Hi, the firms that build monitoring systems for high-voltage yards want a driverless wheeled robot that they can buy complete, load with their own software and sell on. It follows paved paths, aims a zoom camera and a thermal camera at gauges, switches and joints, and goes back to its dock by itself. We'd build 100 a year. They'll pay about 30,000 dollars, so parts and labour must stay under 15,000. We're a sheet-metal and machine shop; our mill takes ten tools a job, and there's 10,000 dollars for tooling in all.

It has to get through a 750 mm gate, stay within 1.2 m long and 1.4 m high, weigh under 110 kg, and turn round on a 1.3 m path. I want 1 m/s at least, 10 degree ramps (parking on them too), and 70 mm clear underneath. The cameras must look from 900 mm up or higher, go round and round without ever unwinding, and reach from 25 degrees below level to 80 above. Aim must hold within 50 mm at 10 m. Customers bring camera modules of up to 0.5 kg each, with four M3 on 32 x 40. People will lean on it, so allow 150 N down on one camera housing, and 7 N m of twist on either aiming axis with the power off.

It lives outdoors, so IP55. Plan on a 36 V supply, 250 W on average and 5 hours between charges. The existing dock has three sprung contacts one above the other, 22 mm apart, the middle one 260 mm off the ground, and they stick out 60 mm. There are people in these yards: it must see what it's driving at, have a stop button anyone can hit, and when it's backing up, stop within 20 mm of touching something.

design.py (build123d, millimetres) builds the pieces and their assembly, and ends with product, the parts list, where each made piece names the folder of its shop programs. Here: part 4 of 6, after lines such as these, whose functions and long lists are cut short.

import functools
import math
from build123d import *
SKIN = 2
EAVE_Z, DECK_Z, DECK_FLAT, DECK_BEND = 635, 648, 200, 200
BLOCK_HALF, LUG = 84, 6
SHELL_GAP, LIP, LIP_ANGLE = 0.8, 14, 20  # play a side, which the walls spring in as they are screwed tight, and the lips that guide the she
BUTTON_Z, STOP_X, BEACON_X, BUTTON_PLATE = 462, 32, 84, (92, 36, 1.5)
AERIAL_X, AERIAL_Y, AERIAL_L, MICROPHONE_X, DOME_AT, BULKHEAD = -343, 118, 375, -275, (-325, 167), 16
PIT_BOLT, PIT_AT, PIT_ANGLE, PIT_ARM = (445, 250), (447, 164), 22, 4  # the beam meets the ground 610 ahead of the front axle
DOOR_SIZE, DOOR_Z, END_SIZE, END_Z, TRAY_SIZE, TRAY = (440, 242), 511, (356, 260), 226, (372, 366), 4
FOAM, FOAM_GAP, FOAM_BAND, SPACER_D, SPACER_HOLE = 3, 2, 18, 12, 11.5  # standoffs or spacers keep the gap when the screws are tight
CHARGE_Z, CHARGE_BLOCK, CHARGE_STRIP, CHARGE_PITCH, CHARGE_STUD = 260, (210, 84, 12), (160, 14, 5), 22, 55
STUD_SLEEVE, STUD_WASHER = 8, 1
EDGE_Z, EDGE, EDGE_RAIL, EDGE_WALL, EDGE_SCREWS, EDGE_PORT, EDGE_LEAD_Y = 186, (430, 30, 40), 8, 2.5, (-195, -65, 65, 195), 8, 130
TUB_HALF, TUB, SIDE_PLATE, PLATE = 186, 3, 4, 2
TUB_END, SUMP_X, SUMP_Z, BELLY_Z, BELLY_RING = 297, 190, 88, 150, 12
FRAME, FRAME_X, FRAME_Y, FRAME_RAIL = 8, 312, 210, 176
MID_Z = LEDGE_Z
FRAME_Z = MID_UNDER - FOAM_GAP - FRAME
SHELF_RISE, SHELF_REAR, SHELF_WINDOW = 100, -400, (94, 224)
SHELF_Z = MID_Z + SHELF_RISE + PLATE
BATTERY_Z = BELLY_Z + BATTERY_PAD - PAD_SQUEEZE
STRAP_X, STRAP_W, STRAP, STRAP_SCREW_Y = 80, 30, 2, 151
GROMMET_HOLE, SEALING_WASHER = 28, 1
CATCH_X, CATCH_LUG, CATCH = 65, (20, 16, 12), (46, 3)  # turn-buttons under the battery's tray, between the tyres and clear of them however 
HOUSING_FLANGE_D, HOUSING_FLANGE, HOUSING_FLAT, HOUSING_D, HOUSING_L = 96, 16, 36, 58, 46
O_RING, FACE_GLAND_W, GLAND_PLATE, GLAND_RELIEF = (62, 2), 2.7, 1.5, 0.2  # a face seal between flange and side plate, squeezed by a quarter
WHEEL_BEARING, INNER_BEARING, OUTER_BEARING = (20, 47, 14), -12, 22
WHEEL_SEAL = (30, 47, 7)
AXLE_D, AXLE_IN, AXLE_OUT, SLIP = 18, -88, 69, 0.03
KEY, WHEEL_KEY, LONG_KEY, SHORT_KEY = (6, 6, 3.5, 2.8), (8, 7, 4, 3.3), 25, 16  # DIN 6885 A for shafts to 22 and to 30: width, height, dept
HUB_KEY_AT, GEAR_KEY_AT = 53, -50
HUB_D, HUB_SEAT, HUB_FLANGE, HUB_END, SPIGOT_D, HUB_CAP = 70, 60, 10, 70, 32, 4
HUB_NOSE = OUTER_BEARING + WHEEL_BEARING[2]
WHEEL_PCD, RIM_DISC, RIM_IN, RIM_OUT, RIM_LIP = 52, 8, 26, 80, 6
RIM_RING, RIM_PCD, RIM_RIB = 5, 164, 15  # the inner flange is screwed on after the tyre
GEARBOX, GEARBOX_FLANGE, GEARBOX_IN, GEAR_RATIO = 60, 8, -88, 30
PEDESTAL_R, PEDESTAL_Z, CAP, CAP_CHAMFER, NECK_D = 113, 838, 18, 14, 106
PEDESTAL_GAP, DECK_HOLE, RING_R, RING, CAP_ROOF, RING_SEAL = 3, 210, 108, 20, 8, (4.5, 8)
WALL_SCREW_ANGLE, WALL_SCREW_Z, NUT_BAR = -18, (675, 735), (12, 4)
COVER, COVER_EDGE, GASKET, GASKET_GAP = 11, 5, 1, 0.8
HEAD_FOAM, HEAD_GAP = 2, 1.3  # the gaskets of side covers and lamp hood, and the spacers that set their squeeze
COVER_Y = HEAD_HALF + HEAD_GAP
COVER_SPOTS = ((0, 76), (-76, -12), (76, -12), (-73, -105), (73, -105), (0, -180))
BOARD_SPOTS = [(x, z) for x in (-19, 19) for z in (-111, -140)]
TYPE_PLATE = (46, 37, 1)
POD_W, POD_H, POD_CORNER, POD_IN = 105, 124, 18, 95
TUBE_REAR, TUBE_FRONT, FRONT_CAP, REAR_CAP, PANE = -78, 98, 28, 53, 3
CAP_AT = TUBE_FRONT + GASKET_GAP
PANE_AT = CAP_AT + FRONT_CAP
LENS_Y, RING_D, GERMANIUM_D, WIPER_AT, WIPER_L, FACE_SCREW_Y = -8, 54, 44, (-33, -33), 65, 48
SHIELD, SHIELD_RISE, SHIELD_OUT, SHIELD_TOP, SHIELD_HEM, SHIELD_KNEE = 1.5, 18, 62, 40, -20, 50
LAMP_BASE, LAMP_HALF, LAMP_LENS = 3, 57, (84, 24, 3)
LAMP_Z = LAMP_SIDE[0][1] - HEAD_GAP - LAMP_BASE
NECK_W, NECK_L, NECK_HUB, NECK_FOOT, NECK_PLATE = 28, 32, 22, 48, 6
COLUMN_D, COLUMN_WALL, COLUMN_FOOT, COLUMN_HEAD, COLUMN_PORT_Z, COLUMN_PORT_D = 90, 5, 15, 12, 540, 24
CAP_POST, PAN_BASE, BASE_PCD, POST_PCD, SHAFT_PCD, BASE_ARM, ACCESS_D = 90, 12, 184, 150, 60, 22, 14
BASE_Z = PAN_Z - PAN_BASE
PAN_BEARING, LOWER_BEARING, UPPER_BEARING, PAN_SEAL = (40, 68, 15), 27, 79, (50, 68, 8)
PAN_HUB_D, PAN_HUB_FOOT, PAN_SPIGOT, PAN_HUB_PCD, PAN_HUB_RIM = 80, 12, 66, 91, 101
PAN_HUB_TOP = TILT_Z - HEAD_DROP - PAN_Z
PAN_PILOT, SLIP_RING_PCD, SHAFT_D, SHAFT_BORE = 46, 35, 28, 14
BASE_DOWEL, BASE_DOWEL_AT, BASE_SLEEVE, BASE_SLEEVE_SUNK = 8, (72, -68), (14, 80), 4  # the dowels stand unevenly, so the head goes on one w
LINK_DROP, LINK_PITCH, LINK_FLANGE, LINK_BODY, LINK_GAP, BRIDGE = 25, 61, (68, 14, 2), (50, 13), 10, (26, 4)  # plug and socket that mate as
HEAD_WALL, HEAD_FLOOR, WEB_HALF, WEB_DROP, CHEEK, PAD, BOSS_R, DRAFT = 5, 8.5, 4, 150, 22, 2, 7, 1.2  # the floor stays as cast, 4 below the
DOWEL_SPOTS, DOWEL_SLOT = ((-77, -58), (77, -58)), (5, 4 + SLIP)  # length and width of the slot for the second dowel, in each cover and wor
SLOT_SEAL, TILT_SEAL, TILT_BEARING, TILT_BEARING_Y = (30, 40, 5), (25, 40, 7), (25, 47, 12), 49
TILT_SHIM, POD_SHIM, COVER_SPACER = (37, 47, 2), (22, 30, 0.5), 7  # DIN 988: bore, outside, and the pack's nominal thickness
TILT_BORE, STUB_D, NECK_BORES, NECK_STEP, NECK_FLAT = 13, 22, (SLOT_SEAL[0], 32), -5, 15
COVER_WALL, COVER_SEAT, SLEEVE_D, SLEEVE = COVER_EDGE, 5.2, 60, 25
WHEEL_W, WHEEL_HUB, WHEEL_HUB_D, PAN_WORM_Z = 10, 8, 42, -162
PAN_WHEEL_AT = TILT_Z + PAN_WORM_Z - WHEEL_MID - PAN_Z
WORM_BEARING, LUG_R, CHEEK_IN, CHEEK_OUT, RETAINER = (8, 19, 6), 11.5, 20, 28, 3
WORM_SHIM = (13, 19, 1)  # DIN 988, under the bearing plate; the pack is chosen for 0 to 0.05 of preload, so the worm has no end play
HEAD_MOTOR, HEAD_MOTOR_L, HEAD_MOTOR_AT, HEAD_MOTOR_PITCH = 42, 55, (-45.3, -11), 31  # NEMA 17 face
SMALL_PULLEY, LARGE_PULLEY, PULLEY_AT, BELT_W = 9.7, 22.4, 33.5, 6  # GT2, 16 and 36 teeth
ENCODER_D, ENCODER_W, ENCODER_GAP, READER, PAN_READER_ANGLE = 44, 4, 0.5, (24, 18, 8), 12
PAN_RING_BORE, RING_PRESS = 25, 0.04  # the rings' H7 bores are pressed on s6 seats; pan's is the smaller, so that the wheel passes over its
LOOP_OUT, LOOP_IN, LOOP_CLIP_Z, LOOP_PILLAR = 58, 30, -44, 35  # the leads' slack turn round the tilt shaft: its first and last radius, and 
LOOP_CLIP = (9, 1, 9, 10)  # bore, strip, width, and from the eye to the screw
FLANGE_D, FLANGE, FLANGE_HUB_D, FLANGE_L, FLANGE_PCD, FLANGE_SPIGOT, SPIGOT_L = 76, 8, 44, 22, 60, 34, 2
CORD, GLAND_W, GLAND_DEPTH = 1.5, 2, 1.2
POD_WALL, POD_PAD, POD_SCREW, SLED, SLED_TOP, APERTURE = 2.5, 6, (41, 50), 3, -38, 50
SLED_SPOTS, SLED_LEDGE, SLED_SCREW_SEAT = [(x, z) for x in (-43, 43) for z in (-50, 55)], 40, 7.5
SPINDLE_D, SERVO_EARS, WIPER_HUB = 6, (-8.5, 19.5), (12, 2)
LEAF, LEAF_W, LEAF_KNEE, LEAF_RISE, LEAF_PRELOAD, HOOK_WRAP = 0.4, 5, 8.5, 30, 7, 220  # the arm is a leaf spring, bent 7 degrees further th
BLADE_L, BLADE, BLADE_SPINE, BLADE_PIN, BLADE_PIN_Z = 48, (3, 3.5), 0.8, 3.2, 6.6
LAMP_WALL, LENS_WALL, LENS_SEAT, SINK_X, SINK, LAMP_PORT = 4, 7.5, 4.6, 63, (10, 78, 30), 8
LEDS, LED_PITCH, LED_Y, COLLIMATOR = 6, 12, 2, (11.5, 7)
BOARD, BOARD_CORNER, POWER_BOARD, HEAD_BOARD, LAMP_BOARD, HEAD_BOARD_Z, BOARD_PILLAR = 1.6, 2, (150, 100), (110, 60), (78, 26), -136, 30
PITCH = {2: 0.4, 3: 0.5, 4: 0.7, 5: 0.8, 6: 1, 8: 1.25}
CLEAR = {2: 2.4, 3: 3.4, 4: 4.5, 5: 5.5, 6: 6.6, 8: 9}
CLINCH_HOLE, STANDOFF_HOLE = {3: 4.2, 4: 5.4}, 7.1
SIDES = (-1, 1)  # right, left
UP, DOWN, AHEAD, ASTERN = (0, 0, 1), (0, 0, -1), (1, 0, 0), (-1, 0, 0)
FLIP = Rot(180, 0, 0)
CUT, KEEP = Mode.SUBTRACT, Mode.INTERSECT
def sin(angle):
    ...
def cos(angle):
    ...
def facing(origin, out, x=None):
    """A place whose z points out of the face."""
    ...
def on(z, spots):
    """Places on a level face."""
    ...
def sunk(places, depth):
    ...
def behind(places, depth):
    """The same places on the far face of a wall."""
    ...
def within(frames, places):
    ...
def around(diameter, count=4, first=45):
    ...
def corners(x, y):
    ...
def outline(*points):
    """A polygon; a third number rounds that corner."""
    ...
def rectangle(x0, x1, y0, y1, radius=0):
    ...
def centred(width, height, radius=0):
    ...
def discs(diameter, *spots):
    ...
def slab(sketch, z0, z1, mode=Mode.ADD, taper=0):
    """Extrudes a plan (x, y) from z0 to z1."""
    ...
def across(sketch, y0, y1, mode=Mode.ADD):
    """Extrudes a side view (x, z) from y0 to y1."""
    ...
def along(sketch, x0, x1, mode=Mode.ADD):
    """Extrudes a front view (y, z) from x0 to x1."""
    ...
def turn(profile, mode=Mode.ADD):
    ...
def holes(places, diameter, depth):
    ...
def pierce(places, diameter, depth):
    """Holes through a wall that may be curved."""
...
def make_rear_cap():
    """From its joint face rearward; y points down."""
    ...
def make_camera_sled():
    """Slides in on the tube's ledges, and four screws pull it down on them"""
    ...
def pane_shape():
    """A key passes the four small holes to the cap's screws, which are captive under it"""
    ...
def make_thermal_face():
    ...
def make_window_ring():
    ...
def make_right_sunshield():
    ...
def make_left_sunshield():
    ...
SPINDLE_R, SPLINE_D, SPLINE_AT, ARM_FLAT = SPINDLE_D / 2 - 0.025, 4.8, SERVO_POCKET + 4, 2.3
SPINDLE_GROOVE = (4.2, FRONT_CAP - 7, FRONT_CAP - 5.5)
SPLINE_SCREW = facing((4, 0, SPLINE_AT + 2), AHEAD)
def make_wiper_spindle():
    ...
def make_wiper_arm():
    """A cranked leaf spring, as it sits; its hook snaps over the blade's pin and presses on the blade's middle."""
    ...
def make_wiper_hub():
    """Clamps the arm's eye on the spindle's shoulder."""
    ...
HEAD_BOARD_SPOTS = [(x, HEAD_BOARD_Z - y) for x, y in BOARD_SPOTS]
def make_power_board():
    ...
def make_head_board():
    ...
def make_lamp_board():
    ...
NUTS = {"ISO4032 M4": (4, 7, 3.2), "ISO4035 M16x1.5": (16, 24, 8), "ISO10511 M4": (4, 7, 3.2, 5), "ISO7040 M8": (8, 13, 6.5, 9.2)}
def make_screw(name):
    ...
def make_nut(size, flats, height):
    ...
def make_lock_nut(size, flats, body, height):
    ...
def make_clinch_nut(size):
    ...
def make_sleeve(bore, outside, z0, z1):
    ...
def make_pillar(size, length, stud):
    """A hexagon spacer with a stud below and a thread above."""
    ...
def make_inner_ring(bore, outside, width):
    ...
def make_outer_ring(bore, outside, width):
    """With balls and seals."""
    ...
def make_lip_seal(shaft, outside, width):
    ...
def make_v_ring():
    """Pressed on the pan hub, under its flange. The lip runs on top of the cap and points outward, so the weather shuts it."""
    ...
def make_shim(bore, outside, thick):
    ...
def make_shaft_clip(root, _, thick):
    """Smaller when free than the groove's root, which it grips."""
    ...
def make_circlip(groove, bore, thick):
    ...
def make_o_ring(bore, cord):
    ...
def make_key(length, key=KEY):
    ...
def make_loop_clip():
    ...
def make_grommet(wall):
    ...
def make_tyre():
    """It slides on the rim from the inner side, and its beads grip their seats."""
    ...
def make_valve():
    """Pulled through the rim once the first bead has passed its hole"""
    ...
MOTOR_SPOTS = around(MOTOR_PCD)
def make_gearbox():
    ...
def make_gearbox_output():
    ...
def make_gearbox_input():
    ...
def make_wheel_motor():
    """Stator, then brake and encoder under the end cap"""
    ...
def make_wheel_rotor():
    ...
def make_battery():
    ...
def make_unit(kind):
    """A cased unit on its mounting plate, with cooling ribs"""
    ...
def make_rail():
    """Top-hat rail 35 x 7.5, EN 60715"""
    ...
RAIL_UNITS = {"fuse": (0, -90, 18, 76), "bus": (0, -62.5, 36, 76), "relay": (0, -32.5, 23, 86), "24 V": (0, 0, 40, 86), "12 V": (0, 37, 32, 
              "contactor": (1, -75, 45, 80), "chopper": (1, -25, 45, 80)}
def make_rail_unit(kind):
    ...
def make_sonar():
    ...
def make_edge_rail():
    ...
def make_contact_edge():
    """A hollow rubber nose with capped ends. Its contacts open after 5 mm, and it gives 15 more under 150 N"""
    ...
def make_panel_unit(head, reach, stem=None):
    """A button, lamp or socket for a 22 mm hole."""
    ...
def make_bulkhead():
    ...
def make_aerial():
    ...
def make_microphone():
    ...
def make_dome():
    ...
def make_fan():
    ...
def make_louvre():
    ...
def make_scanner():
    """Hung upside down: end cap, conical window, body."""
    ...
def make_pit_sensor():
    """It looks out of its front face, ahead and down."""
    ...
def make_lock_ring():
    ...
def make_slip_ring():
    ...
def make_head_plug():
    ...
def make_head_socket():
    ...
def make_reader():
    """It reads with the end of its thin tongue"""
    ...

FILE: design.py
def make_collimator():
    """Stands over one LED"""
    diameter, height = COLLIMATOR
    with BuildPart() as part:
        turn([(0, 3), (0, height), (diameter / 2, height), (diameter / 2, height - 1), (4.2, 0), (3, 0), (3, 3)])
    return part.part


def make_wiper_blade():
    """The rubber: a back, a thin neck, and a lip that flips over at each stroke."""
    width, height = BLADE
    half = [(0.2, -0.1), (0.8, 1.3), (0.25, 1.3), (0.25, 2), (width / 2, 2), (width / 2, height)]
    with BuildPart() as part:
        along(outline(*half, *[(-y, z) for y, z in half[::-1]]), -BLADE_L / 2, BLADE_L / 2)
    return part.part


def make_blade_spine():
    """Spreads the arm's force along the rubber, and rocks on its pin."""
    (width, height), inside = BLADE, LEAF_W / 2 + 0.1
    with BuildPart() as part:
        slab(centred(BLADE_L, width) + centred(7, 2 * inside), height, height + BLADE_SPINE)
        for side in SIDES:
            across(outline((-3.5, height), (3.5, height), (2.5, BLADE_PIN_Z + 2.4, 2), (-2.5, BLADE_PIN_Z + 2.4, 2)), side * inside, side * (inside + BLADE_SPINE))
        across(discs(BLADE_PIN, (0, BLADE_PIN_Z)), -inside, inside)
    return part.part


def make_head_motor():
    with BuildPart() as part:
        slab(outline(*[(x, y, 4) for x, y in around(HEAD_MOTOR * math.sqrt(2))]), -HEAD_MOTOR_L, 0)
        slab(discs(22), 0, 2)
        slab(discs(5.4), 5 - HEAD_MOTOR_L, 2, CUT)
        slab(discs(21), -38, -8, CUT)
        holes(on(0, corners(HEAD_MOTOR_PITCH / 2, HEAD_MOTOR_PITCH / 2)), 3, 5)
    return part.part


def make_head_rotor():
    with BuildPart() as part:
        slab(discs(5), 6 - HEAD_MOTOR_L, WORM_END - CHEEK_IN)
        slab(discs(20), -37.5, -8.5)
    return part.part


def pulley_screw(hub):
    return facing((hub / 2, 0, 11.5), AHEAD)


def make_pulley(bore, rim, hub):
    with BuildPart() as part:
        lip = rim / 2 + (1.6 if rim < hub else 0.2)
        turn([(bore / 2, 0), (bore / 2, 15), (hub / 2, 15), (hub / 2, 8), (rim / 2, 8), (rim / 2, 1), (lip, 1), (lip, 0)])
        pierce([pulley_screw(hub)], 3, (hub - bore) / 2 - 1)
    return part.part


def make_belt():
    def loop(grow):
        large, small, far = LARGE_PULLEY / 2 + grow, SMALL_PULLEY / 2 + grow, Vector(*HEAD_MOTOR_AT)
        way, wrap = math.degrees(math.atan2(far.Y, far.X)), math.degrees(math.acos((large - small) / far.length))
        a, b = (Vector(cos(way + side * wrap), sin(way + side * wrap)) for side in SIDES)
        with BuildSketch() as sketch:
            with BuildLine():
                ThreePointArc(a * large, -far.normalized() * large, b * large)
                Line(b * large, far + b * small)
                ThreePointArc(far + b * small, far + far.normalized() * small, far + a * small)
                Line(far + a * small, a * large)
            make_face()
        return sketch.sketch

    with BuildPart() as part:
        slab(loop(1) - loop(0), 0, BELT_W)
    return part.part


def make_camera(width, rear):
    with BuildPart() as part:
        slab(rectangle(-width / 2, width / 2, SLED_TOP, 2 * LENS_Y - SLED_TOP, 3), rear, TUBE_FRONT - 3)
        slab(discs(APERTURE - 6, (0, LENS_Y)), TUBE_FRONT - 3, PANE_AT - 3)
        slab(discs(APERTURE - 14, (0, LENS_Y)), PANE_AT - 5, PANE_AT, CUT)
        holes(sunk(CAMERA_SCREWS, SLED), 3, 6)
    return part.part


def make_pane():
    with BuildPart() as part:
        slab(pane_shape(), 0, PANE)
    return part.part


def make_servo():
    with BuildPart() as part:
        slab(rectangle(-6, 6, -6, 17, 3), -22, SERVO_POCKET - 0.5)
        slab(rectangle(-6, 6, SERVO_EARS[0] - 2.2, SERVO_EARS[1] + 2.2, 2), -2, 0)
        slab(discs(9), 0, SPLINE_AT - 0.5)
        slab(discs(SPLINE_D + 0.2), 0, SPLINE_AT, CUT)
        holes(SERVO_SCREWS, CLEAR[2], 2)
    return part.part


# ================================================================ assembly
STANDARD = {
    "Housing screw": "ISO4762 M8x20", "Gearbox screw": "ISO4762 M5x20", "Motor screw": "ISO4762 M5x20", "Hub bolt": "ISO4017 M6x20", "Wheel screw": "ISO4762 M6x16",
    "Strap screw": "ISO4762 M6x10", "Deck screw": "ISO4762 M6x12", "Foot screw": "ISO4762 M6x30", "Shelf screw": "ISO4762 M6x12",
    "Tray screw": "ISO7380 M5x12", "End screw": "ISO7380 M4x6", "Door screw": "ISO7380 M4x6", "Shelf unit screw": "ISO4762 M4x8", "Rail screw": "ISO7380 M4x8", "Power board screw": "ISO4762 M3x8",
    "Skirt screw": "ISO7380 M4x10", "Collar screw": "ISO7380 M4x10", "Block screw": "ISO7380 M4x8", "Low screw": "ISO7380 M4x8", "High screw": "ISO7380 M4x8",
    "Bracket screw": "ISO7380 M4x8", "Scanner screw": "ISO7380 M5x10", "Brow screw": "ISO7380 M4x8", "Fan screw": "ISO7380 M4x20",
    "Charger screw": "ISO7380 M4x16", "Strip screw": "ISO10642 M4x25", "Pit bolt": "ISO4017 M8x16", "Pit screw": "ISO7380 M4x10",
    "Coupling screw": "ISO4026 M5x5", "Pedestal screw": "ISO4762 M4x20", "Base screw": "ISO4762 M8x100",
    "Shaft screw": "ISO4762 M5x20", "Slip ring screw": "ISO4762 M3x8", "Pan hub screw": "ISO10642 M4x12", "Cover screw": "ISO4762 M4x12", "Head board screw": "ISO4762 M3x8",
    "Carrier screw": "ISO4762 M4x20", "Head motor screw": "ISO4762 M3x12", "Plate screw": "ISO7380 M3x10", "Reader screw": "ISO4762 M3x14",
    "Large pulley screw": "ISO4026 M3x5", "Small pulley screw": "ISO4026 M3x4", "Flange set screw": "ISO4026 M5x8", "Neck set screw": "ISO4026 M5x6",
    "Flange screw": "ISO4762 M5x16", "Front cap screw": "ISO4762 M4x20", "Rear cap screw": "ISO4762 M4x25", "Camera screw": "ISO4762 M3x8", "Shield screw": "ISO7380 M4x8",
    "Servo screw": "ISO4762 M2x8", "Spline screw": "ISO4026 M2x2", "Wiper screw": "ISO7380 M3x6", "Neck screw": "ISO7380 M4x10", "Hood screw": "ISO7380 M4x12", "Sink screw": "ISO7380 M4x10", "Lamp board screw": "ISO4762 M3x8",
    "Ring screw": "ISO7380 M6x16", "Catch screw": "ISO7380 M6x12", "Socket screw": "ISO4762 M3x6", "Plug screw": "ISO4762 M3x8", "Wall screw": "ISO7380 M4x8", "Chamfer screw": "ISO7380 M4x6",
    "Collar set screw": "ISO4026 M3x3", "Type plate screw": "ISO7380 M3x6", "Reader block screw": "ISO4762 M3x20", "Sled screw": "ISO4762 M3x20", "Face screw": "ISO7380 M3x8",
    "Edge screw": "ISO7380 M4x8", "Wheel set screw": "ISO4026 M4x6", "Loop screw": "ISO7380 M3x8"}
PLACED = {}


def copies(piece, part, places):
    """The copies of a piece; their places also give the ways in which they are put."""
    PLACED[piece] = places
    return [place * part for place in places]


def screws(piece, places):
    return copies(piece, make_screw(STANDARD[piece]), places)


def lifted(frames, *heights):
    return within(frames, [Pos(0, 0, z) for z in heights])


if __name__ == "__main__":
    here = [Location()]
    gears = within([HEAD], GEARS)
    motors = within(gears, [MOTOR_LINE])
    worm_lines = within(gears, [WORM_LINE])
    wheel_motors = within(DRIVES, [MOTOR])
    axle_ends = within(DRIVES, [Pos(0, 0, GEARBOX_IN - 1) * FLIP, Pos(0, 0, HUB_END)])
    tilt_line = CRADLE * CHEEKS[1]
    worm_wheels = lifted([PAN], PAN_WHEEL_AT) + lifted([tilt_line], TILT_WHEEL_AT)
    flanges = lifted(within([CRADLE], CHEEKS), POD_IN)
    front_caps = lifted(PODS, CAP_AT)
    rear_caps = within(PODS, [Pos(0, 0, TUBE_REAR - GASKET_GAP) * FLIP])
    large_pulleys, small_pulleys = lifted(WORMS, PULLEY_AT), lifted(motors, PULLEY_AT)
    head_board = HEAD * facing((0, WEB_HALF + BOARD_PILLAR, HEAD_BOARD_Z), (0, 1, 0))  # its sockets face the left cover
    slip_ring = PAN * Pos(0, 0, -PILOT_DEPTH)
    rail_units = {kind: [RAILS[rail] * Pos(0, y, 0)] for kind, (rail, y, _, _) in RAIL_UNITS.items()}
    head_plug, head_socket = lifted([MOUNT], LINK_Z, BRIDGE_Z)
    studs = within([CHARGER], behind(on(0, STUD_SPOTS), 0))
    blades = within(WIPERS, [Pos(BLADE_MID, 0, GLASS_AT)])
    end_covers, door = lifted(ENDS, FOAM_GAP), lifted([DOOR], FOAM_GAP)
    sink_screws = within([CRADLE], behind(on(LAMP_Z, SINK_SPOTS), 0))
    lamp_ports = on(COLLAR_R - 0.7, [(0, 0)]) + on(LAMP_Z + LAMP_BASE + 1, [(0, 0)]) + behind([LAMP_FACE * Pos(*LAMP_SOCKET)], SINK[0] + 1)  # shaft, base, sink
    spacer = make_sleeve(6.4, SPACER_D, 0, FOAM_GAP)
    clinch_nut = make_clinch_nut(4)
    worm_seats = (-CHEEK_IN - WORM_BEARING[2], WORM_SHOULDER)

    assembly = Compound(children=[
        *copies("Tub half", make_tub_half(), [Rot(0, 0, 0), Rot(0, 0, 180)]),  # Tub half
        *copies("Side plate", make_side_plate(), [Pos(0, -TUB_HALF - SIDE_PLATE, 0), Pos(0, TUB_HALF, 0)]),  # Side plate
        *copies("Belly ring", make_belly_ring(), here),  # Belly ring
        *copies("Cross beam", make_cross_beam(), [Rot(0, 0, 0), Rot(0, 0, 180)]),  # Cross beam
        *copies("Top frame", make_top_frame(), here),  # Top frame
        *copies("Skirt post", make_skirt_post(), sunk(SKIRT_SCREWS, SKIN + SHELL_GAP + POST_L)),  # Skirt post
        *copies("Catch lug", make_catch_lug(), CATCHES),  # Catch lug
        *copies("End standoff", make_sleeve(4, STANDOFF_HOLE, 0, TUB + FOAM_GAP), within(ENDS, on(-TUB, hatch_spots(END_SIZE)))),  # End standoff
        *copies("End gasket", make_end_gasket(), ENDS),  # End gasket
        *copies("End cover", make_end_cover(), end_covers),  # End cover
        *screws("End screw", within(end_covers, on(PLATE, hatch_spots(END_SIZE)))),  # End screw
        *copies("Driver stud", make_sleeve(0, 4, 0, 10), within(end_covers, behind(on(PLATE, DRIVER_STUDS), 0))),  # Driver stud
        *copies("Wheel driver", make_unit("driver"), DRIVERS),  # Wheel driver
        *copies("Driver nut", make_lock_nut(*NUTS["ISO10511 M4"]), within(end_covers, behind(on(0, DRIVER_STUDS), UNIT_EAR))),  # Driver nut

        *copies("Battery tray", make_battery_tray(), here),  # Battery tray
        *copies("Battery seat", make_battery_seat(), here),  # Battery seat
        *copies("Tray gasket", make_tray_gasket(), lifted(here, BELLY_Z)),  # Tray gasket
        *copies("Tray spacer", spacer, on(BELLY_Z, hatch_spots(TRAY_SIZE))),  # Tray spacer
        *screws("Tray screw", lifted(BELLY_THREADS, FOAM_GAP + TRAY)),  # Tray screw
        *copies("Tray catch", make_tray_catch(), CATCHES),  # Tray catch
        *screws("Catch screw", behind(CATCHES, CATCH[1])),  # Catch screw
        *copies("Battery pad", make_battery_pad(), [Pos(0, 0, BELLY_Z)]),  # Battery pad
        *copies("Battery", make_battery(), [Pos(0, 0, BATTERY_Z)]),  # Battery
        *copies("Battery strap", make_battery_strap(), on(0, [(-STRAP_X, 0), (STRAP_X, 0)])),  # Battery strap
        *screws("Strap screw", STRAP_SCREWS),  # Strap screw

        *copies("Bearing housing", make_bearing_housing(), DRIVES),  # Bearing housing
        *copies("Gland plate", make_gland_plate(), DRIVES),  # Gland plate
        *copies("Housing O-ring", make_o_ring(*O_RING), sunk(DRIVES, GLAND_PLATE / 2)),  # Housing O-ring
        *copies("Housing washer", make_sleeve(8.7, 14, -SEALING_WASHER, 0), within(DRIVES, HOUSING_SCREWS)),  # Housing washer
        *screws("Housing screw", within(DRIVES, HOUSING_SCREWS)),  # Housing screw
        *copies("Axle", make_axle(), DRIVES),  # Axle
        *copies("Axle key", make_key(LONG_KEY), within(DRIVES, [Pos(0, AXLE_D / 2, z) for z in (GEAR_KEY_AT, HUB_KEY_AT)])),  # Axle key
        *copies("Wheel bearing inner", make_inner_ring(*WHEEL_BEARING), lifted(DRIVES, INNER_BEARING, OUTER_BEARING)),  # Wheel bearing inner
        *copies("Wheel bearing outer", make_outer_ring(*WHEEL_BEARING), lifted(DRIVES, INNER_BEARING, OUTER_BEARING)),  # Wheel bearing outer
        *copies("Wheel circlip", make_circlip(CIRCLIP_D, WHEEL_BEARING[1], 1.75), lifted(DRIVES, HUB_NOSE + 0.05)),  # Wheel circlip
        *copies("Wheel seal", make_lip_seal(*WHEEL_SEAL), lifted(DRIVES, HOUSING_L - WHEEL_SEAL[2])),  # Wheel seal
        *copies("Gearbox", make_gearbox(), DRIVES),  # Gearbox
        *copies("Gearbox output", make_gearbox_output(), DRIVES),  # Gearbox output
        *copies("Gearbox input", make_gearbox_input(), wheel_motors),  # Gearbox input
        *screws("Gearbox screw", within(DRIVES, GEARBOX_SCREWS)),  # Gearbox screw
        *copies("Wheel motor", make_wheel_motor(), wheel_motors),  # Wheel motor
        *copies("Wheel rotor", make_wheel_rotor(), wheel_motors),  # Wheel rotor
        *screws("Motor screw", within(wheel_motors, on(8, MOTOR_SPOTS))),  # Motor screw
        *screws("Coupling screw", within(wheel_motors, [COUPLING_SCREW])),  # Coupling screw
        *copies("Hub", make_hub(), DRIVES),  # Hub
        *copies("Hub cap", make_hub_cap(), axle_ends),  # Hub cap
        *screws("Hub bolt", lifted(axle_ends, HUB_CAP)),  # Hub bolt
        *copies("Rim", make_rim(), DRIVES),  # Rim
        *copies("Tyre valve", make_valve(), within(DRIVES, [VALVE])),  # Tyre valve
        *copies("Tyre", make_tyre(), DRIVES),  # Tyre
        *copies("Rim ring", make_rim_ring(), DRIVES),  # Rim ring
        *screws("Ring screw", within(DRIVES, behind(on(RIM_BACK, RIB_SPOTS), RIM_RING))),  # Ring screw
        *screws("Wheel screw", within(DRIVES, on(HUB_SEAT + RIM_DISC, WHEEL_SPOTS))),  # Wheel screw

        *copies("Skirt", make_skirt(), here),  # Skirt
        *copies("Nose slope", make_nose_slope(), here),  # Nose slope
        *copies("Collar", make_collar(), here),  # Collar
        *copies("Ledge", make_ledge(), here),  # Ledge
        *copies("Chin", make_chin(), [CHIN, CHIN * FLIP]),  # Chin
        *copies("Recess", make_recess(), here),  # Recess
        *copies("Recess back", make_recess_back(), here),  # Recess back
        *copies("Nose lug", make_nose_lug(), on(0, [(0, side * (BLOCK_HALF - SKIN - LUG / 2)) for side in SIDES])),  # Nose lug
        *copies("Nose block", make_nose_block(), here),  # Nose block
        *screws("Block screw", BLOCK_SCREWS),  # Block screw
        *screws("Skirt screw", SKIRT_SCREWS),  # Skirt screw
        *screws("Collar screw", COLLAR_SCREWS),  # Collar screw
        *copies("Pit arm", make_pit_arm(), here),  # Pit arm
        *copies("Pit sensor", make_pit_sensor(), [PIT]),  # Pit sensor
        *screws("Pit screw", within([PIT], PIT_SCREWS)),  # Pit screw
        *screws("Pit bolt", [PIT_PIVOT]),  # Pit bolt
        *copies("Pit nut", make_lock_nut(*NUTS["ISO7040 M8"]), behind([PIT_PIVOT], PIT_ARM + SKIN)),  # Pit nut
        *copies("Charging block", make_charging_block(), [CHARGER]),  # Charging block
        *copies("Charging strip", make_charging_strip(), within([CHARGER], on(CHARGE_BLOCK[2] + 1, [(0, y) for y in CHARGE_ROWS]))),  # Charging strip
        *screws("Strip screw", within([CHARGER], on(CHARGE_BLOCK[2] + 1, STUD_SPOTS))),  # Strip screw
        *copies("Strip sleeve", make_sleeve(4.3, STUD_SLEEVE, CHARGE_STRIP[2] - CHARGE_BLOCK[2] - 1, 0), studs),  # Strip sleeve
        *copies("Strip washer", make_sleeve(4.3, 12, 0, STUD_WASHER), studs),  # Strip washer
        *copies("Strip spring", make_sleeve(4.3, 9, 0, STUD_WASHER), lifted(studs, STUD_WASHER)),  # Strip spring
        *copies("Strip nut", make_nut(*NUTS["ISO4032 M4"]), lifted(studs, 2 * STUD_WASHER) + lifted(studs, 2 * STUD_WASHER + NUTS["ISO4032 M4"][2])),  # Strip nut
        *screws("Charger screw", within([CHARGER], on(CHARGE_BLOCK[2], CHARGE_SPOTS))),  # Charger screw
        *copies("Skirt nut", clinch_nut, behind(within([CHARGER], on(0, CHARGE_SPOTS)), SKIN)),  # Skirt nut
        *copies("Sonar", make_sonar(), NOSE_EYES + UPPER_EYES + [BROW_EYE] + FLANK_EYES + REAR_EYES),  # Sonar
        *copies("Edge rail", make_edge_rail(), [BUMPER]),  # Edge rail
        *copies("Contact edge", make_contact_edge(), [BUMPER]),  # Contact edge
        *screws("Edge screw", within([BUMPER], sunk(EDGE_THREADS, -SKIN))),  # Edge screw
        *copies("Edge bush", make_sleeve(EDGE_PORT - 3, EDGE_PORT + 0.4, -3 * SKIN, 0), [EDGE_LEAD]),  # Edge bush

        *copies("Deck gasket", make_deck_gasket(), lifted(here, FRAME_Z + FRAME)),  # Deck gasket
        *copies("Deck spacer", spacer, on(FRAME_Z + FRAME, FRAME_SPOTS)),  # Deck spacer
        *copies("Middle deck", make_middle_deck(), here),  # Middle deck
        *copies("Middle deck nut", clinch_nut, behind(LOW_SCREWS, SKIN + SHELL_GAP + PLATE) + behind(RAIL_SCREWS, 1 + PLATE)),  # Middle deck nut
        *copies("Board standoff", make_sleeve(3, CLINCH_HOLE[3], 0, 12), sunk(within([POWER], on(0, POWER_SPOTS)), 12)),  # Board standoff
        *copies("Deck grommet", make_grommet(PLATE), MID_PORTS + SHELF_PORTS),  # Deck grommet
        *screws("Deck screw", DECK_SCREWS),  # Deck screw
        *copies("Column foot", make_column_foot(), here),  # Column foot
        *copies("Column tube", make_column_tube(), [COLUMN]),  # Column tube
        *copies("Column head", make_column_head(), [MOUNT]),  # Column head
        *copies("Base dowel", make_sleeve(0, BASE_DOWEL, 0, 20), within([MOUNT], on(BASE_Z - 10, BASE_DOWEL_SPOTS))),  # Base dowel
        *copies("Socket bridge", make_socket_bridge(), [MOUNT]),  # Socket bridge
        *copies("Head socket", make_head_socket(), [head_socket]),  # Head socket
        *screws("Socket screw", within([head_socket], on(LINK_FLANGE[2], LINK_SPOTS))),  # Socket screw
        *copies("Column bush", make_sleeve(COLUMN_PORT_D - 4, COLUMN_PORT_D + 0.8, -7, 1), within([COLUMN], COLUMN_PORTS)),  # Column bush
        *screws("Foot screw", FOOT_SCREWS),  # Foot screw

        *copies("Rail", make_rail(), RAILS),  # Rail
        *screws("Rail screw", RAIL_SCREWS),  # Rail screw
        *copies("Main fuse", make_rail_unit("fuse"), rail_units["fuse"]),  # Main fuse
        *copies("Contactor", make_rail_unit("contactor"), rail_units["contactor"]),  # Contactor
        *copies("Drive block", make_rail_unit("bus"), rail_units["bus"]),  # Drive block
        *copies("Brake chopper", make_rail_unit("chopper"), rail_units["chopper"]),  # Brake chopper
        *copies("Safety relay", make_rail_unit("relay"), rail_units["relay"]),  # Safety relay
        *copies("Converter 24 V", make_rail_unit("24 V"), rail_units["24 V"]),  # Converter 24 V
        *copies("Converter 12 V", make_rail_unit("12 V"), rail_units["12 V"]),  # Converter 12 V
        *copies("Terminal block", make_rail_unit("terminals"), rail_units["terminals"]),  # Terminal block
        *copies("Charge relay", make_rail_unit("charge"), rail_units["charge"]),  # Charge relay
        *copies("Power board", make_power_board(), [POWER]),  # Power board
        *screws("Power board screw", within([POWER], on(BOARD, POWER_SPOTS))),  # Power board screw
        *copies("Shelf pillar", make_pillar(6, SHELF_RISE, 12), PILLARS),  # Shelf pillar
        *copies("Shelf", make_shelf(), here),  # Shelf
        *copies("Shelf nut", clinch_nut, behind(SHELF_WALL_HOLES, PLATE) + behind(SHELF_UNIT_SCREWS, UNIT_EAR + PLATE)),  # Shelf nut
        *screws("Shelf screw", sunk(PILLARS, MID_Z - SHELF_Z)),  # Shelf screw
        *copies("Computer", make_unit("computer"), [SHELF_UNITS["computer"]]),  # Computer
        *copies("Radio", make_unit("radio"), [SHELF_UNITS["radio"]]),  # Radio
        *copies("Network switch", make_unit("switch"), [SHELF_UNITS["switch"]]),  # Network switch
        *copies("Sonar controller", make_unit("sonar"), [SHELF_UNITS["sonar"], SHELF_UNITS["flank sonar"]]),  # Sonar controller
        *copies("Motion controller", make_unit("controller"), [SHELF_UNITS["controller"]]),  # Motion controller
        *copies("Inertial unit", make_unit("inertial"), [SHELF_UNITS["inertial"]]),  # Inertial unit
        *screws("Shelf unit screw", SHELF_UNIT_SCREWS),  # Shelf unit screw

        *copies("Seam strip", make_seam_strip(), here),  # Seam strip
        *copies("Upper wall", make_upper_wall(), here),  # Upper wall
        *copies("Deck", make_deck(), here),  # Deck
        *copies("Deck ring", make_deck_ring(), [COLUMN]),  # Deck ring
        *copies("Pedestal seal", make_pedestal_seal(), lifted([COLUMN], DECK_Z + 2 * PEDESTAL_GAP)),  # Pedestal seal
        *copies("Door standoff", make_sleeve(4, STANDOFF_HOLE, 0, SKIN + FOAM_GAP), within([DOOR], on(-SKIN, hatch_spots(DOOR_SIZE)))),  # Door standoff
        *copies("Door gasket", make_door_gasket(), [DOOR]),  # Door gasket
        *copies("Door", make_door(), door),  # Door
        *screws("Door screw", within(door, on(SKIN, hatch_spots(DOOR_SIZE)))),  # Door screw
        *copies("Wall nut", clinch_nut, behind(BRACKET_SCREWS, 2 * SKIN)),  # Wall nut
        *screws("Low screw", LOW_SCREWS),  # Low screw
        *screws("High screw", HIGH_SCREWS),  # High screw
        *copies("Button plate", make_button_plate(), [BUTTONS[0] * Pos((BEACON_X - STOP_X) / 2, 0, 0)]),  # Button plate
        *copies("Stop button", make_panel_unit(31, 24, 18), BUTTONS[:1] + [LEFT_STOP]),  # Stop button
        *copies("Warning lamp", make_panel_unit(26, 7), BUTTONS[1:]),  # Warning lamp
        *copies("Main switch", make_panel_unit(26, 22, 14), REAR_PANEL[:1]),  # Main switch
        *copies("Service port", make_panel_unit(29, 14), REAR_PANEL[1:2]),  # Service port
        *copies("Release socket", make_panel_unit(27, 14), REAR_PANEL[2:]),  # Release socket
        *copies("Panel nut", make_nut(22, 27, 5), behind(BUTTONS, BUTTON_PLATE[2] + SKIN) + behind([LEFT_STOP] + REAR_PANEL, SKIN)),  # Panel nut
        *copies("Fan", make_fan(), behind(FANS, SKIN)),  # Fan
        *copies("Louvre", make_louvre(), FANS),  # Louvre
        *screws("Fan screw", within(FANS, on(8, FAN_SPOTS))),  # Fan screw
        *copies("Bulkhead", make_bulkhead(), MASTS[:3]),  # Bulkhead
        *copies("Aerial", make_aerial(), MASTS[:2]),  # Aerial
        *copies("Microphone", make_microphone(), MASTS[2:3]),  # Microphone
        *copies("Dome antenna", make_dome(), MASTS[3:]),  # Dome antenna
        *copies("Bulkhead nut", make_nut(*NUTS["ISO4035 M16x1.5"]), behind(MASTS, SKIN)),  # Bulkhead nut
        *copies("Scanner bracket", make_scanner_bracket(), here),  # Scanner bracket
        *copies("Bracket nut", clinch_nut, behind(BROW_SCREWS, 2 * SKIN)),  # Bracket nut
        *copies("Scanner", make_scanner(), here),  # Scanner
        *screws("Scanner screw", SCANNER_SCREWS),  # Scanner screw
        *screws("Bracket screw", BRACKET_SCREWS),  # Bracket screw
        *copies("Scanner grommet", make_grommet(2 * SKIN), [SCANNER_PORT]),  # Scanner grommet
        *copies("Brow", make_brow(), here),  # Brow
        *copies("Brow cap", make_brow_cap(), here),  # Brow cap
        *screws("Brow screw", BROW_SCREWS),  # Brow screw

        *copies("Pan base", make_pan_base(), [MOUNT]),  # Pan base
        *copies("Base sleeve", make_base_sleeve(), within([PAN], on(-BASE_SLEEVE_SUNK, BASE_SPOTS))),  # Base sleeve
        *screws("Base screw", within([PAN], on(BASE_SLEEVE[1] - BASE_SLEEVE_SUNK, BASE_SPOTS))),  # Base screw
        *copies("Plug pillar", make_pillar(3, LINK_DROP, 6), within([MOUNT], behind(on(BASE_Z, LINK_SPOTS), 0))),  # Plug pillar
        *copies("Head plug", make_head_plug(), [head_plug]),  # Head plug
        *screws("Plug screw", within([head_plug], behind(on(0, LINK_SPOTS), LINK_FLANGE[2]))),  # Plug screw
        *copies("Cap pillar", make_pillar(4, CAP_POST, CAP_ROOF), within([PAN], behind(on(CAP_POST, POST_SPOTS), 0))),  # Cap pillar
        *screws("Pedestal screw", within([PAN], behind(on(0, POST_SPOTS), PAN_BASE))),  # Pedestal screw
        *copies("Pedestal cap", make_pedestal_cap(), lifted([MOUNT], PEDESTAL_Z)),  # Pedestal cap
        *copies("Cap plug", make_sleeve(0, ACCESS_D + 0.5, -CAP_ROOF, 0), within([MOUNT], on(PEDESTAL_Z, BASE_SPOTS))),  # Cap plug
        *copies("Pedestal", make_pedestal(), [COLUMN]),  # Pedestal
        *copies("Nut bar", make_nut_bar(), [COLUMN * Rot(0, 0, WALL_SCREW_ANGLE)]),  # Nut bar
        *screws("Wall screw", within([COLUMN], WALL_SCREWS)),  # Wall screw
        *screws("Chamfer screw", within(lifted([MOUNT], PEDESTAL_Z), CHAMFER_SCREWS)),  # Chamfer screw
        *copies("Pan shaft", make_pan_shaft(), [PAN]),  # Pan shaft
        *screws("Shaft screw", within([PAN], SHAFT_SCREWS)),  # Shaft screw
        *copies("Slip ring", make_slip_ring(), [slip_ring]),  # Slip ring
        *copies("Slip ring rotor", make_sleeve(0, 8, 18.2, 34), [slip_ring]),  # Slip ring rotor
        *screws("Slip ring screw", within([slip_ring], behind(on(0, SLIP_RING_SPOTS), 2.5))),  # Slip ring screw
        *copies("Pan bearing inner", make_inner_ring(*PAN_BEARING), lifted([PAN], LOWER_BEARING, UPPER_BEARING)),  # Pan bearing inner
        *copies("Pan bearing outer", make_outer_ring(*PAN_BEARING), lifted([PAN], LOWER_BEARING, UPPER_BEARING)),  # Pan bearing outer
        *copies("Lock ring", make_lock_ring(), lifted([PAN], LOCK_AT)),  # Lock ring
        *copies("Pan hub", make_pan_hub(), [PAN]),  # Pan hub
        *copies("Pan spacer", make_pan_spacer(), lifted([PAN], LOWER_BEARING + PAN_BEARING[2])),  # Pan spacer
        *copies("Pan sleeve", make_pan_sleeve(), lifted([PAN], LOWER_BEARING + PAN_BEARING[2])),  # Pan sleeve
        *copies("Pan circlip", make_circlip(PAN_CIRCLIP_D, PAN_BEARING[1], 2.5), lifted([PAN], LOWER_BEARING - 2.55)),  # Pan circlip
        *copies("Pan seal", make_lip_seal(*PAN_SEAL), [PAN * Pos(0, 0, PAN_HUB_FOOT + 1 + PAN_SEAL[2]) * FLIP]),  # Pan seal
        *copies("V-ring", make_v_ring(), lifted([MOUNT], PEDESTAL_Z)),  # V-ring
        *copies("Neck collar", make_neck_collar(), lifted([PAN], PAN_HUB_TOP)),  # Neck collar
        *screws("Collar set screw", sunk(within(lifted([PAN], PAN_HUB_TOP), [NECK_COLLAR_SCREW]), (NECK_D - PAN_HUB_RIM) / 2 - 3)),  # Collar set screw
        *screws("Pan hub screw", within([PAN], PAN_HUB_SCREWS)),  # Pan hub screw

        *copies("Head housing", make_head_housing(), [HEAD * HEAD_FRAME]),  # Head housing
        *copies("Slot seal", make_lip_seal(*SLOT_SEAL), behind(within([HEAD], CHEEKS), -CHEEK - PAD)),  # Slot seal
        *copies("Dowel", make_sleeve(0, 4, 0, 12), within(COVERS, on(-HEAD_GAP - DOWEL_DEPTH, DOWEL_SPOTS))),  # Dowel
        *copies("Cover gasket", make_cover_gasket(), sunk(COVERS, HEAD_GAP)),  # Cover gasket
        *copies("Cover spacer", make_sleeve(4.3, COVER_SPACER, -HEAD_GAP, 0), within(COVERS, on(0, COVER_SPOTS))),  # Cover spacer
        *copies("Right cover", make_right_cover(), COVERS[:1]),  # Right cover
        *copies("Left cover", make_left_cover(), COVERS[1:]),  # Left cover
        *screws("Cover screw", within(COVERS, on(COVER_SEAT, COVER_SPOTS))),  # Cover screw
        *copies("Tilt bearing outer", make_outer_ring(*TILT_BEARING), lifted(COVERS, TILT_BEARING_Y - COVER_Y)),  # Tilt bearing outer
        *copies("Tilt bearing inner", make_inner_ring(*TILT_BEARING), lifted(COVERS, TILT_BEARING_Y - COVER_Y)),  # Tilt bearing inner
        *copies("Tilt seal", make_lip_seal(*TILT_SEAL), lifted(COVERS, SEAL_TOP - TILT_SEAL[2])),  # Tilt seal
        *copies("Tilt shim", make_shim(*TILT_SHIM), lifted(COVERS[:1], BEARING_TOP)),  # Tilt shim
        *copies("Type plate", make_type_plate(), lifted(COVERS[1:], COVER)),  # Type plate
        *screws("Type plate screw", within(COVERS[1:], on(COVER + TYPE_PLATE[2], BOARD_SPOTS))),  # Type plate screw
        *copies("Board pillar", make_pillar(3, BOARD_PILLAR, 6), within([HEAD], BOARD_PILLARS)),  # Board pillar
        *copies("Head board", make_head_board(), [head_board]),  # Head board
        *screws("Head board screw", within([head_board], on(BOARD, HEAD_BOARD_SPOTS))),  # Head board screw
        *copies("Loop pillar", make_pillar(3, LOOP_PILLAR, 6), [HEAD * LOOP_POST]),  # Loop pillar
        *copies("Loop clip", make_loop_clip(), lifted([HEAD * LOOP_POST], LOOP_PILLAR)),  # Loop clip
        *screws("Loop screw", lifted([HEAD * LOOP_POST], LOOP_PILLAR + 2 * LOOP_CLIP[1])),  # Loop screw
        *copies("Worm wheel", make_worm_wheel(), worm_wheels),  # Worm wheel
        *copies("Wheel key", make_key(SHORT_KEY, WHEEL_KEY), [PAN * Pos(0, SHAFT_D / 2, PAN_KEY_AT), tilt_line * Pos(0, SHAFT_D / 2, TILT_KEY_AT)]),  # Wheel key
        *screws("Wheel set screw", sunk([worm_wheels[0] * WHEEL_SET_SCREW], WHEEL_HUB_D / 2 - SHAFT_R - 6)),  # Wheel set screw
        *copies("Head key", make_key(SHORT_KEY), [tilt_line * Pos(0, STUB_D / 2, side * POD_KEY_AT) for side in SIDES]),  # Head key
        *copies("Wheel clip", make_shaft_clip(*WHEEL_CLIP), lifted([tilt_line], WHEEL_CLIP_AT)),  # Wheel clip
        *copies("Pan encoder ring", make_sleeve(PAN_RING_BORE, ENCODER_D, 0, ENCODER_W), lifted([PAN], PAN_RING_AT)),  # Pan encoder ring
        *copies("Encoder ring", make_sleeve(SHAFT_D, ENCODER_D, 0, ENCODER_W), lifted([tilt_line], TILT_RING_AT - ENCODER_W)),  # Encoder ring
        *copies("Reader block", make_reader_block(), [HEAD]),  # Reader block
        *screws("Reader block screw", within([HEAD], READER_BLOCK_SCREWS)),  # Reader block screw
        *copies("Encoder reader", make_reader(), within([HEAD], READERS)),  # Encoder reader
        *screws("Reader screw", within(within([HEAD], READERS), READER_SCREWS)),  # Reader screw
        *copies("Worm carrier", make_worm_carrier(), gears),  # Worm carrier
        *screws("Carrier screw", within(gears, CARRIER_SCREWS)),  # Carrier screw
        *copies("Carrier dowel", make_sleeve(0, 4, 0, 12), within(gears, sunk(CARRIER_DOWELS, 6))),  # Carrier dowel
        *copies("Worm", make_worm(), WORMS),  # Worm
        *copies("Worm bearing inner", make_inner_ring(*WORM_BEARING), lifted(worm_lines, *worm_seats)),  # Worm bearing inner
        *copies("Worm bearing outer", make_outer_ring(*WORM_BEARING), lifted(worm_lines, *worm_seats)),  # Worm bearing outer
        *copies("Worm shim", make_shim(*WORM_SHIM), lifted(worm_lines, CHEEK_OUT - WORM_SHIM[2])),  # Worm shim
        *copies("Bearing plate", make_bearing_plate(), lifted(worm_lines, CHEEK_OUT)),  # Bearing plate
        *screws("Plate screw", within(worm_lines, on(CHEEK_OUT + RETAINER, RETAINER_SPOTS))),  # Plate screw
        *copies("Head motor", make_head_motor(), lifted(motors, CHEEK_IN)),  # Head motor
        *copies("Head rotor", make_head_rotor(), lifted(motors, CHEEK_IN)),  # Head rotor
        *screws("Head motor screw", within(gears, HEAD_MOTOR_SCREWS)),  # Head motor screw
        *copies("Large pulley", make_pulley(8, LARGE_PULLEY, 18), large_pulleys),  # Large pulley
        *screws("Large pulley screw", within(large_pulleys, [pulley_screw(18)])),  # Large pulley screw
        *copies("Small pulley", make_pulley(5, SMALL_PULLEY, 13), small_pulleys),  # Small pulley
        *screws("Small pulley screw", within(small_pulleys, [pulley_screw(13)])),  # Small pulley screw
        *copies("Belt", make_belt(), lifted(worm_lines, PULLEY_AT + 1.5)),  # Belt

        *copies("Tilt shaft", make_tilt_shaft(), [tilt_line]),  # Tilt shaft
        *copies("Port bush", make_sleeve(TILT_PORTS[1][1] - 2, TILT_PORTS[1][1] + 0.4, -6, 0), [tilt_line * facing((0, SHAFT_D / 2, TILT_PORTS[1][0]), (0, 1, 0))]),  # Port bush
        *copies("Lamp bush", make_sleeve(LAMP_PORT - 2, LAMP_PORT + 0.4, -8.5, 0), within([CRADLE], lamp_ports)),  # Lamp bush
        *copies("Tilt O-ring", make_o_ring(STUB_D, CORD), lifted(flanges, GLAND_AT + GLAND_W / 2)),  # Tilt O-ring
        *copies("Small neck O-ring", make_o_ring(NECK_BORES[0] - 2 * CORD, CORD), lifted([tilt_line], sum(NECK_GROOVES[0][1:]) / 2)),  # Small neck O-ring
        *copies("Large neck O-ring", make_o_ring(NECK_BORES[1] - 2 * CORD, CORD), lifted([tilt_line], sum(NECK_GROOVES[1][1:]) / 2)),  # Large neck O-ring
        *copies("Lamp neck", make_lamp_neck(), [CRADLE]),  # Lamp neck
        *screws("Neck set screw", sunk([CRADLE * NECK_SET_SCREW], NECK_HUB - NECK_FLAT - 6)),  # Neck set screw
        *copies("Lamp base", make_lamp_base(), [CRADLE]),  # Lamp base
        *screws("Neck screw", within([CRADLE], on(LAMP_Z + LAMP_BASE, NECK_SPOTS))),  # Neck screw
        *copies("Lamp sink", make_lamp_sink(), [CRADLE]),  # Lamp sink
        *copies("Sink washer", make_sleeve(4.9, 8.6, 0, SEALING_WASHER), sink_screws),  # Sink washer
        *screws("Sink screw", lifted(sink_screws, SEALING_WASHER)),  # Sink screw
        *copies("Lamp board", make_lamp_board(), [CRADLE * LAMP_FACE]),  # Lamp board
        *screws("Lamp board screw", within([CRADLE * LAMP_FACE], on(BOARD, LAMP_BOARD_SPOTS))),  # Lamp board screw
        *copies("Collimator", make_collimator(), within([CRADLE * LAMP_FACE], on(BOARD, LED_SPOTS))),  # Collimator
        *copies("Lamp gasket", make_lamp_gasket(), lifted([CRADLE], LAMP_Z + LAMP_BASE)),  # Lamp gasket
        *copies("Hood spacer", make_sleeve(4.3, COVER_SPACER, 0, HEAD_GAP), within([CRADLE], on(LAMP_Z + LAMP_BASE, HOOD_SPOTS))),  # Hood spacer
        *copies("Lamp hood", make_lamp_hood(), [CRADLE]),  # Lamp hood
        *screws("Hood screw", within([CRADLE], behind(on(LAMP_Z, HOOD_SPOTS), 0))),  # Hood screw
        *copies("Lamp lens", make_lamp_lens(), sunk([CRADLE * LENS_FACE], 1.5)),  # Lamp lens
        *copies("Pod flange", make_pod_flange(), flanges),  # Pod flange
        *screws("Flange screw", within(flanges, FLANGE_SCREWS)),  # Flange screw
        *screws("Flange set screw", sunk(within(flanges, [FLANGE_SET_SCREW]), (FLANGE_HUB_D - STUB_D) / 2 - KEY[1] + KEY[2] - 8)),  # Flange set screw
        *copies("Pod shim", make_shim(*POD_SHIM), lifted(flanges, SHIM_SEAT[1])),  # Pod shim
        *copies("Pod clip", make_shaft_clip(*POD_CLIP), lifted(flanges, POD_PAD)),  # Pod clip
        *copies("Right pod tube", make_right_pod_tube(), PODS[:1]),  # Right pod tube
        *copies("Left pod tube", make_left_pod_tube(), PODS[1:]),  # Left pod tube
        *copies("Pod gasket", make_pod_gasket(), lifted(PODS, TUBE_REAR - (GASKET + GASKET_GAP) / 2, CAP_AT - (GASKET + GASKET_GAP) / 2)),  # Pod gasket
        *copies("Front cap", make_front_cap(), front_caps),  # Front cap
        *screws("Front cap screw", within(front_caps, on(CAP_SCREW_SEAT, POD_SPOTS))),  # Front cap screw
        *copies("Rear cap", make_rear_cap(), rear_caps),  # Rear cap
        *screws("Rear cap screw", within(rear_caps, on(REAR_SEAT, POD_SPOTS))),  # Rear cap screw
        *copies("Camera sled", make_camera_sled(), PODS),  # Camera sled
        *copies("Sled nut", make_clinch_nut(3), within(PODS, SLED_NUTS)),  # Sled nut
        *screws("Sled screw", within(PODS, sunk(SLED_HOLES, SLED_SCREW_SEAT))),  # Sled screw
        *copies("Zoom camera", make_camera(50, 8), PODS[:1]),  # Zoom camera
        *copies("Thermal camera", make_camera(46, 30), PODS[1:]),  # Thermal camera
        *screws("Camera screw", within(PODS, CAMERA_SCREWS)),  # Camera screw
        *copies("Pane", make_pane(), lifted(PODS[:1], PANE_AT)),  # Pane
        *copies("Thermal face", make_thermal_face(), lifted(PODS[1:], PANE_AT)),  # Thermal face
        *screws("Face screw", [PODS[1] * Pos(0, FACE_SCREW_Y, PANE_AT + PANE)]),  # Face screw
        *copies("Window ring", make_window_ring(), [PODS[1] * Pos(0, LENS_Y, PANE_AT)]),  # Window ring
        *copies("Germanium window", make_sleeve(0, GERMANIUM_D, 1, PANE), [PODS[1] * Pos(0, LENS_Y, PANE_AT)]),  # Germanium window
        *copies("Shield pillar", make_pillar(4, SHIELD_RISE, 6), within(PODS, SHIELD_POSTS)),  # Shield pillar

        *copies("Right sunshield", make_right_sunshield(), PODS[:1]),  # Right sunshield
        *copies("Left sunshield", make_left_sunshield(), PODS[1:]),  # Left sunshield
        *screws("Shield screw", within(PODS, sunk(SHIELD_POSTS, -SHIELD_RISE - SHIELD))),  # Shield screw
        *copies("Wiper servo", make_servo(), WIPERS),  # Wiper servo
        *copies("Servo output", make_sleeve(0, SPLINE_D - SLIP, 0.2, SPLINE_AT + 3.3), WIPERS),  # Servo output
        *screws("Servo screw", within(WIPERS, SERVO_SCREWS)),  # Servo screw
        *copies("Wiper spindle", make_wiper_spindle(), WIPERS),  # Wiper spindle
        *screws("Spline screw", within(WIPERS, sunk([SPLINE_SCREW], 2 - (SPLINE_D - SLIP) / 2))),  # Spline screw
        *copies("Spindle O-ring", make_o_ring(SPINDLE_GROOVE[0], 1.1), lifted(WIPERS, sum(SPINDLE_GROOVE[1:]) / 2)),  # Spindle O-ring
        *copies("Wiper arm", make_wiper_arm(), lifted(WIPERS, ARM_AT)),  # Wiper arm
        *copies("Wiper hub", make_wiper_hub(), lifted(WIPERS, ARM_AT + LEAF)),  # Wiper hub
        *copies("Wiper blade", make_wiper_blade(), blades),  # Wiper blade
        *copies("Blade spine", make_blade_spine(), blades),  # Blade spine
        *screws("Wiper screw", lifted(WIPERS, ARM_TOP)),  # Wiper screw
    ])

    # ============================================================ product
    def every(piece, part=0, parts=1):
        """The names of a piece's copies, or of one of several equal shares of them."""
        each = len(PLACED[piece]) // parts
        return [f"{piece}-{part * each + k + 1}" for k in range(each)]

    def all_of(*pieces, part=0, parts=1):
        return [name for piece in pieces for name in every(piece, part, parts)]

    def place_of(name):
        piece, _, number = name.rpartition("-")
        return PLACED[piece][int(number) - 1]

    def spot(place, point=(0, 0, 0)):
        return [round(v, 3) for v in (place * Pos(*point)).position]

    def way(place, local=UP):
        return [round(v, 6) for v in (place * Pos(*local)).position - place.position]

    def put(what, local=UP, travel=40, **more):
        """Steps that bring copies in, each along its own axis; those that share a direction share a step."""
        steps = {}
        for name in every(what) if isinstance(what, str) else what:
            steps.setdefault(tuple(way(place_of(name), local)), []).append(name)
        return [{"put": names, "from": list(direction), "travel": travel, **more} for direction, names in steps.items()]

    def first(*names):
        return [{"put": list(names)}]

    def group(name, steps, direction=None, travel=60, **more):
        return [{"group": name, "steps": steps}, {"put": ["@" + name], **({"from": list(direction), "travel": travel} if direction else {}), **more}]

    def joined(many, few, how):
        """Joins each copy of one piece to its share of the other."""
        many, few = (every(x) if isinstance(x, str) else x for x in (many, few))
        return [[name, few[k * len(few) // len(many)], how] for k, name in enumerate(many)]

    def made(material, finish, *pieces, **more):
        return {piece: {"folder": piece.lower().replace(" ", "_"), "material": material, "finish": finish, **more} for piece in pieces}

    def bought(name, finish, grams, *threads, **more):
        return {"bought": name, "finish": finish, "grams": grams, **({"threads": list(threads)} if threads else {}), **more}

    def thread(size, place, start, end, male=False, pitch=None):
        return {"male": male, "d": size, "pitch": pitch or PITCH[size], "from": spot(place, (0, 0, start)), "to": spot(place, (0, 0, end))}

    def sockets(size, places, depth):
        return [thread(size, place, 0, -depth) for place in places]

    def pillar(size, length, stud, grams):
        return bought(f"hexagon spacer M{size} x {length}, male and female", "aluminium", grams, thread(size, ORIGIN, 0, -stud, True), thread(size, ORIGIN, length, length - 12), material=BAR)

    def lip_seal(size, grams):
        return bought("radial shaft seal {} x {} x {}, DIN 3760".format(*size), "black rubber", grams, material="rubber NBR")

    ORIGIN, WHITE = Location(), "#eef0f3 paint"
    BACK, LEFT, RIGHT = ASTERN, (0, 1, 0), (0, -1, 0)
    SHEET, BAR, CASTING = "aluminium 5052-H32", "aluminium 6061-T6", "aluminium A356"
    GEARBOX_NAME = "right-angle planetary gearbox, size 60, 30:1, hollow output 18, 40 N m"
    MOTOR_NAME = "brushless servo motor 36 V 200 W, 3000 rpm, 0.64 N m, with spring brake 24 V 7 W, 0.7 N m, and encoder"
    HEAD_MOTOR_NAME = "brushless motor 42 mm, 24 V 30 W, 3000 rpm, 0.095 N m at 1.7 A, 2 ohm, with Hall sensors"
    SLIP_RING_NAME = "capsule slip ring 22 mm, 18 circuits of 2 A, for Ethernet"
    ENCODER_NAME = "absolute magnetic encoder, 17 bit"
    SERVO_NAME = "micro servo 5 V, 0.25 N m, metal gears"
    BLADE_NAME = "wiper blade 48 mm for a camera window: lipped rubber on a stainless spine, with a pin for a hook arm"
    EDGE_NAME = "safety contact edge 430 x 30 x 40 on its rail, two break contacts, 24 V, sealed"
    PANEL_THREAD = thread(22, ORIGIN, 0, -16, True, 1)
    MAST_THREAD, MAST_SOCKET = thread(BULKHEAD, ORIGIN, 0, -16, True, 1.5), thread(10, ORIGIN, 18, 29, pitch=1)

    pieces = {
        **made(SHEET, WHITE, "Skirt", "Nose slope", "Collar", "Ledge", "Chin", "Recess", "Recess back", "Nose lug", "Nose block", "Upper wall", "Door", "Deck", "Deck ring", "Scanner bracket", "Brow", "Brow cap", "Pedestal", "Lamp base", "Type plate"),
        **made(SHEET, WHITE, "Right sunshield", "Left sunshield", inside="black paint"),
        **made(SHEET, "#26282b paint", "Tub half", "Side plate", "Belly ring", "Cross beam", "Top frame", "End cover", "Battery tray", "Battery seat", "Pit arm"),
        **made(SHEET, "aluminium", "Middle deck", "Shelf", "Camera sled", "Battery strap", "Gland plate"),
        **made(SHEET, "#17191d paint", "Thermal face"),
        **made(SHEET, "#b9bbbe paint", "Rim ring"),
        **made(BAR, "#26282b paint", "Skirt post", "Catch lug"),
        **made(BAR, "aluminium", "Column foot", "Column tube", "Column head", "Socket bridge", "Pan base", "Base sleeve", "Nut bar", "Pan hub", "Pan spacer", "Pan sleeve", "Reader block", "Worm carrier", "Lamp sink", "Window ring"),
        **made(BAR, "black anodised aluminium", "Bearing housing"),
        **made(BAR, WHITE, "Pedestal cap", "Neck collar", "Pod flange", "Front cap", "Lamp neck"),
        **made("aluminium 6063-T6", WHITE, "Right pod tube", "Left pod tube"),
        **made(CASTING, WHITE, "Head housing", "Right cover", "Left cover", "Rear cap", "Lamp hood"),
        **made(CASTING, "#b9bbbe paint", "Rim"),
        **made("alloy steel 42CrMo4", "steel", "Axle", "Worm"),
        **made("steel C45", "zinc steel", "Hub"),
        **made("stainless steel 303", "stainless steel", "Hub cap", "Pan shaft", "Tilt shaft", "Wiper spindle"),
        **made("stainless steel 304", "stainless steel", "Button plate", "Bearing plate", "Tray catch", "Wiper hub"),
        **made("stainless spring steel 301", "stainless steel", "Wiper arm", flexible=True),
        **made("copper", "nickel", "Charging strip"),
        **made("acetal (POM)", "black plastic", "Charging block"),
        **made("rubber EPDM", "#34363b rubber", "Pod gasket"),
        **made("foam", "#34363b rubber", "Seam strip", "Deck gasket", "Door gasket", "End gasket", "Tray gasket", "Cover gasket", "Lamp gasket", "Pedestal seal", "Battery pad"),  # closed-cell EPDM, self-adhesive
        **made("acrylic", "clear", "Lamp lens"),
        **made("FR4", "green", "Power board", "Head board", "Lamp board"),
        **{piece: {"bought": name, "finish": "stainless steel"} for piece, name in STANDARD.items()},
        **{piece: {"bought": "CLINCH M4"} for piece in ("Skirt nut", "Middle deck nut", "Shelf nut", "Wall nut", "Bracket nut")},
        **{f"{joint} bearing {ring}": {"bought": f"BEARING {size}"} for joint, size in (("Wheel", 6204), ("Tilt", 6005), ("Worm", 698)) for ring in ("inner", "outer")},
        "Pan bearing inner": bought("ball bearing 6008-2RS, 40 x 68 x 15", "steel", 60), "Pan bearing outer": bought("ball bearing 6008-2RS, 40 x 68 x 15", "steel", 130),
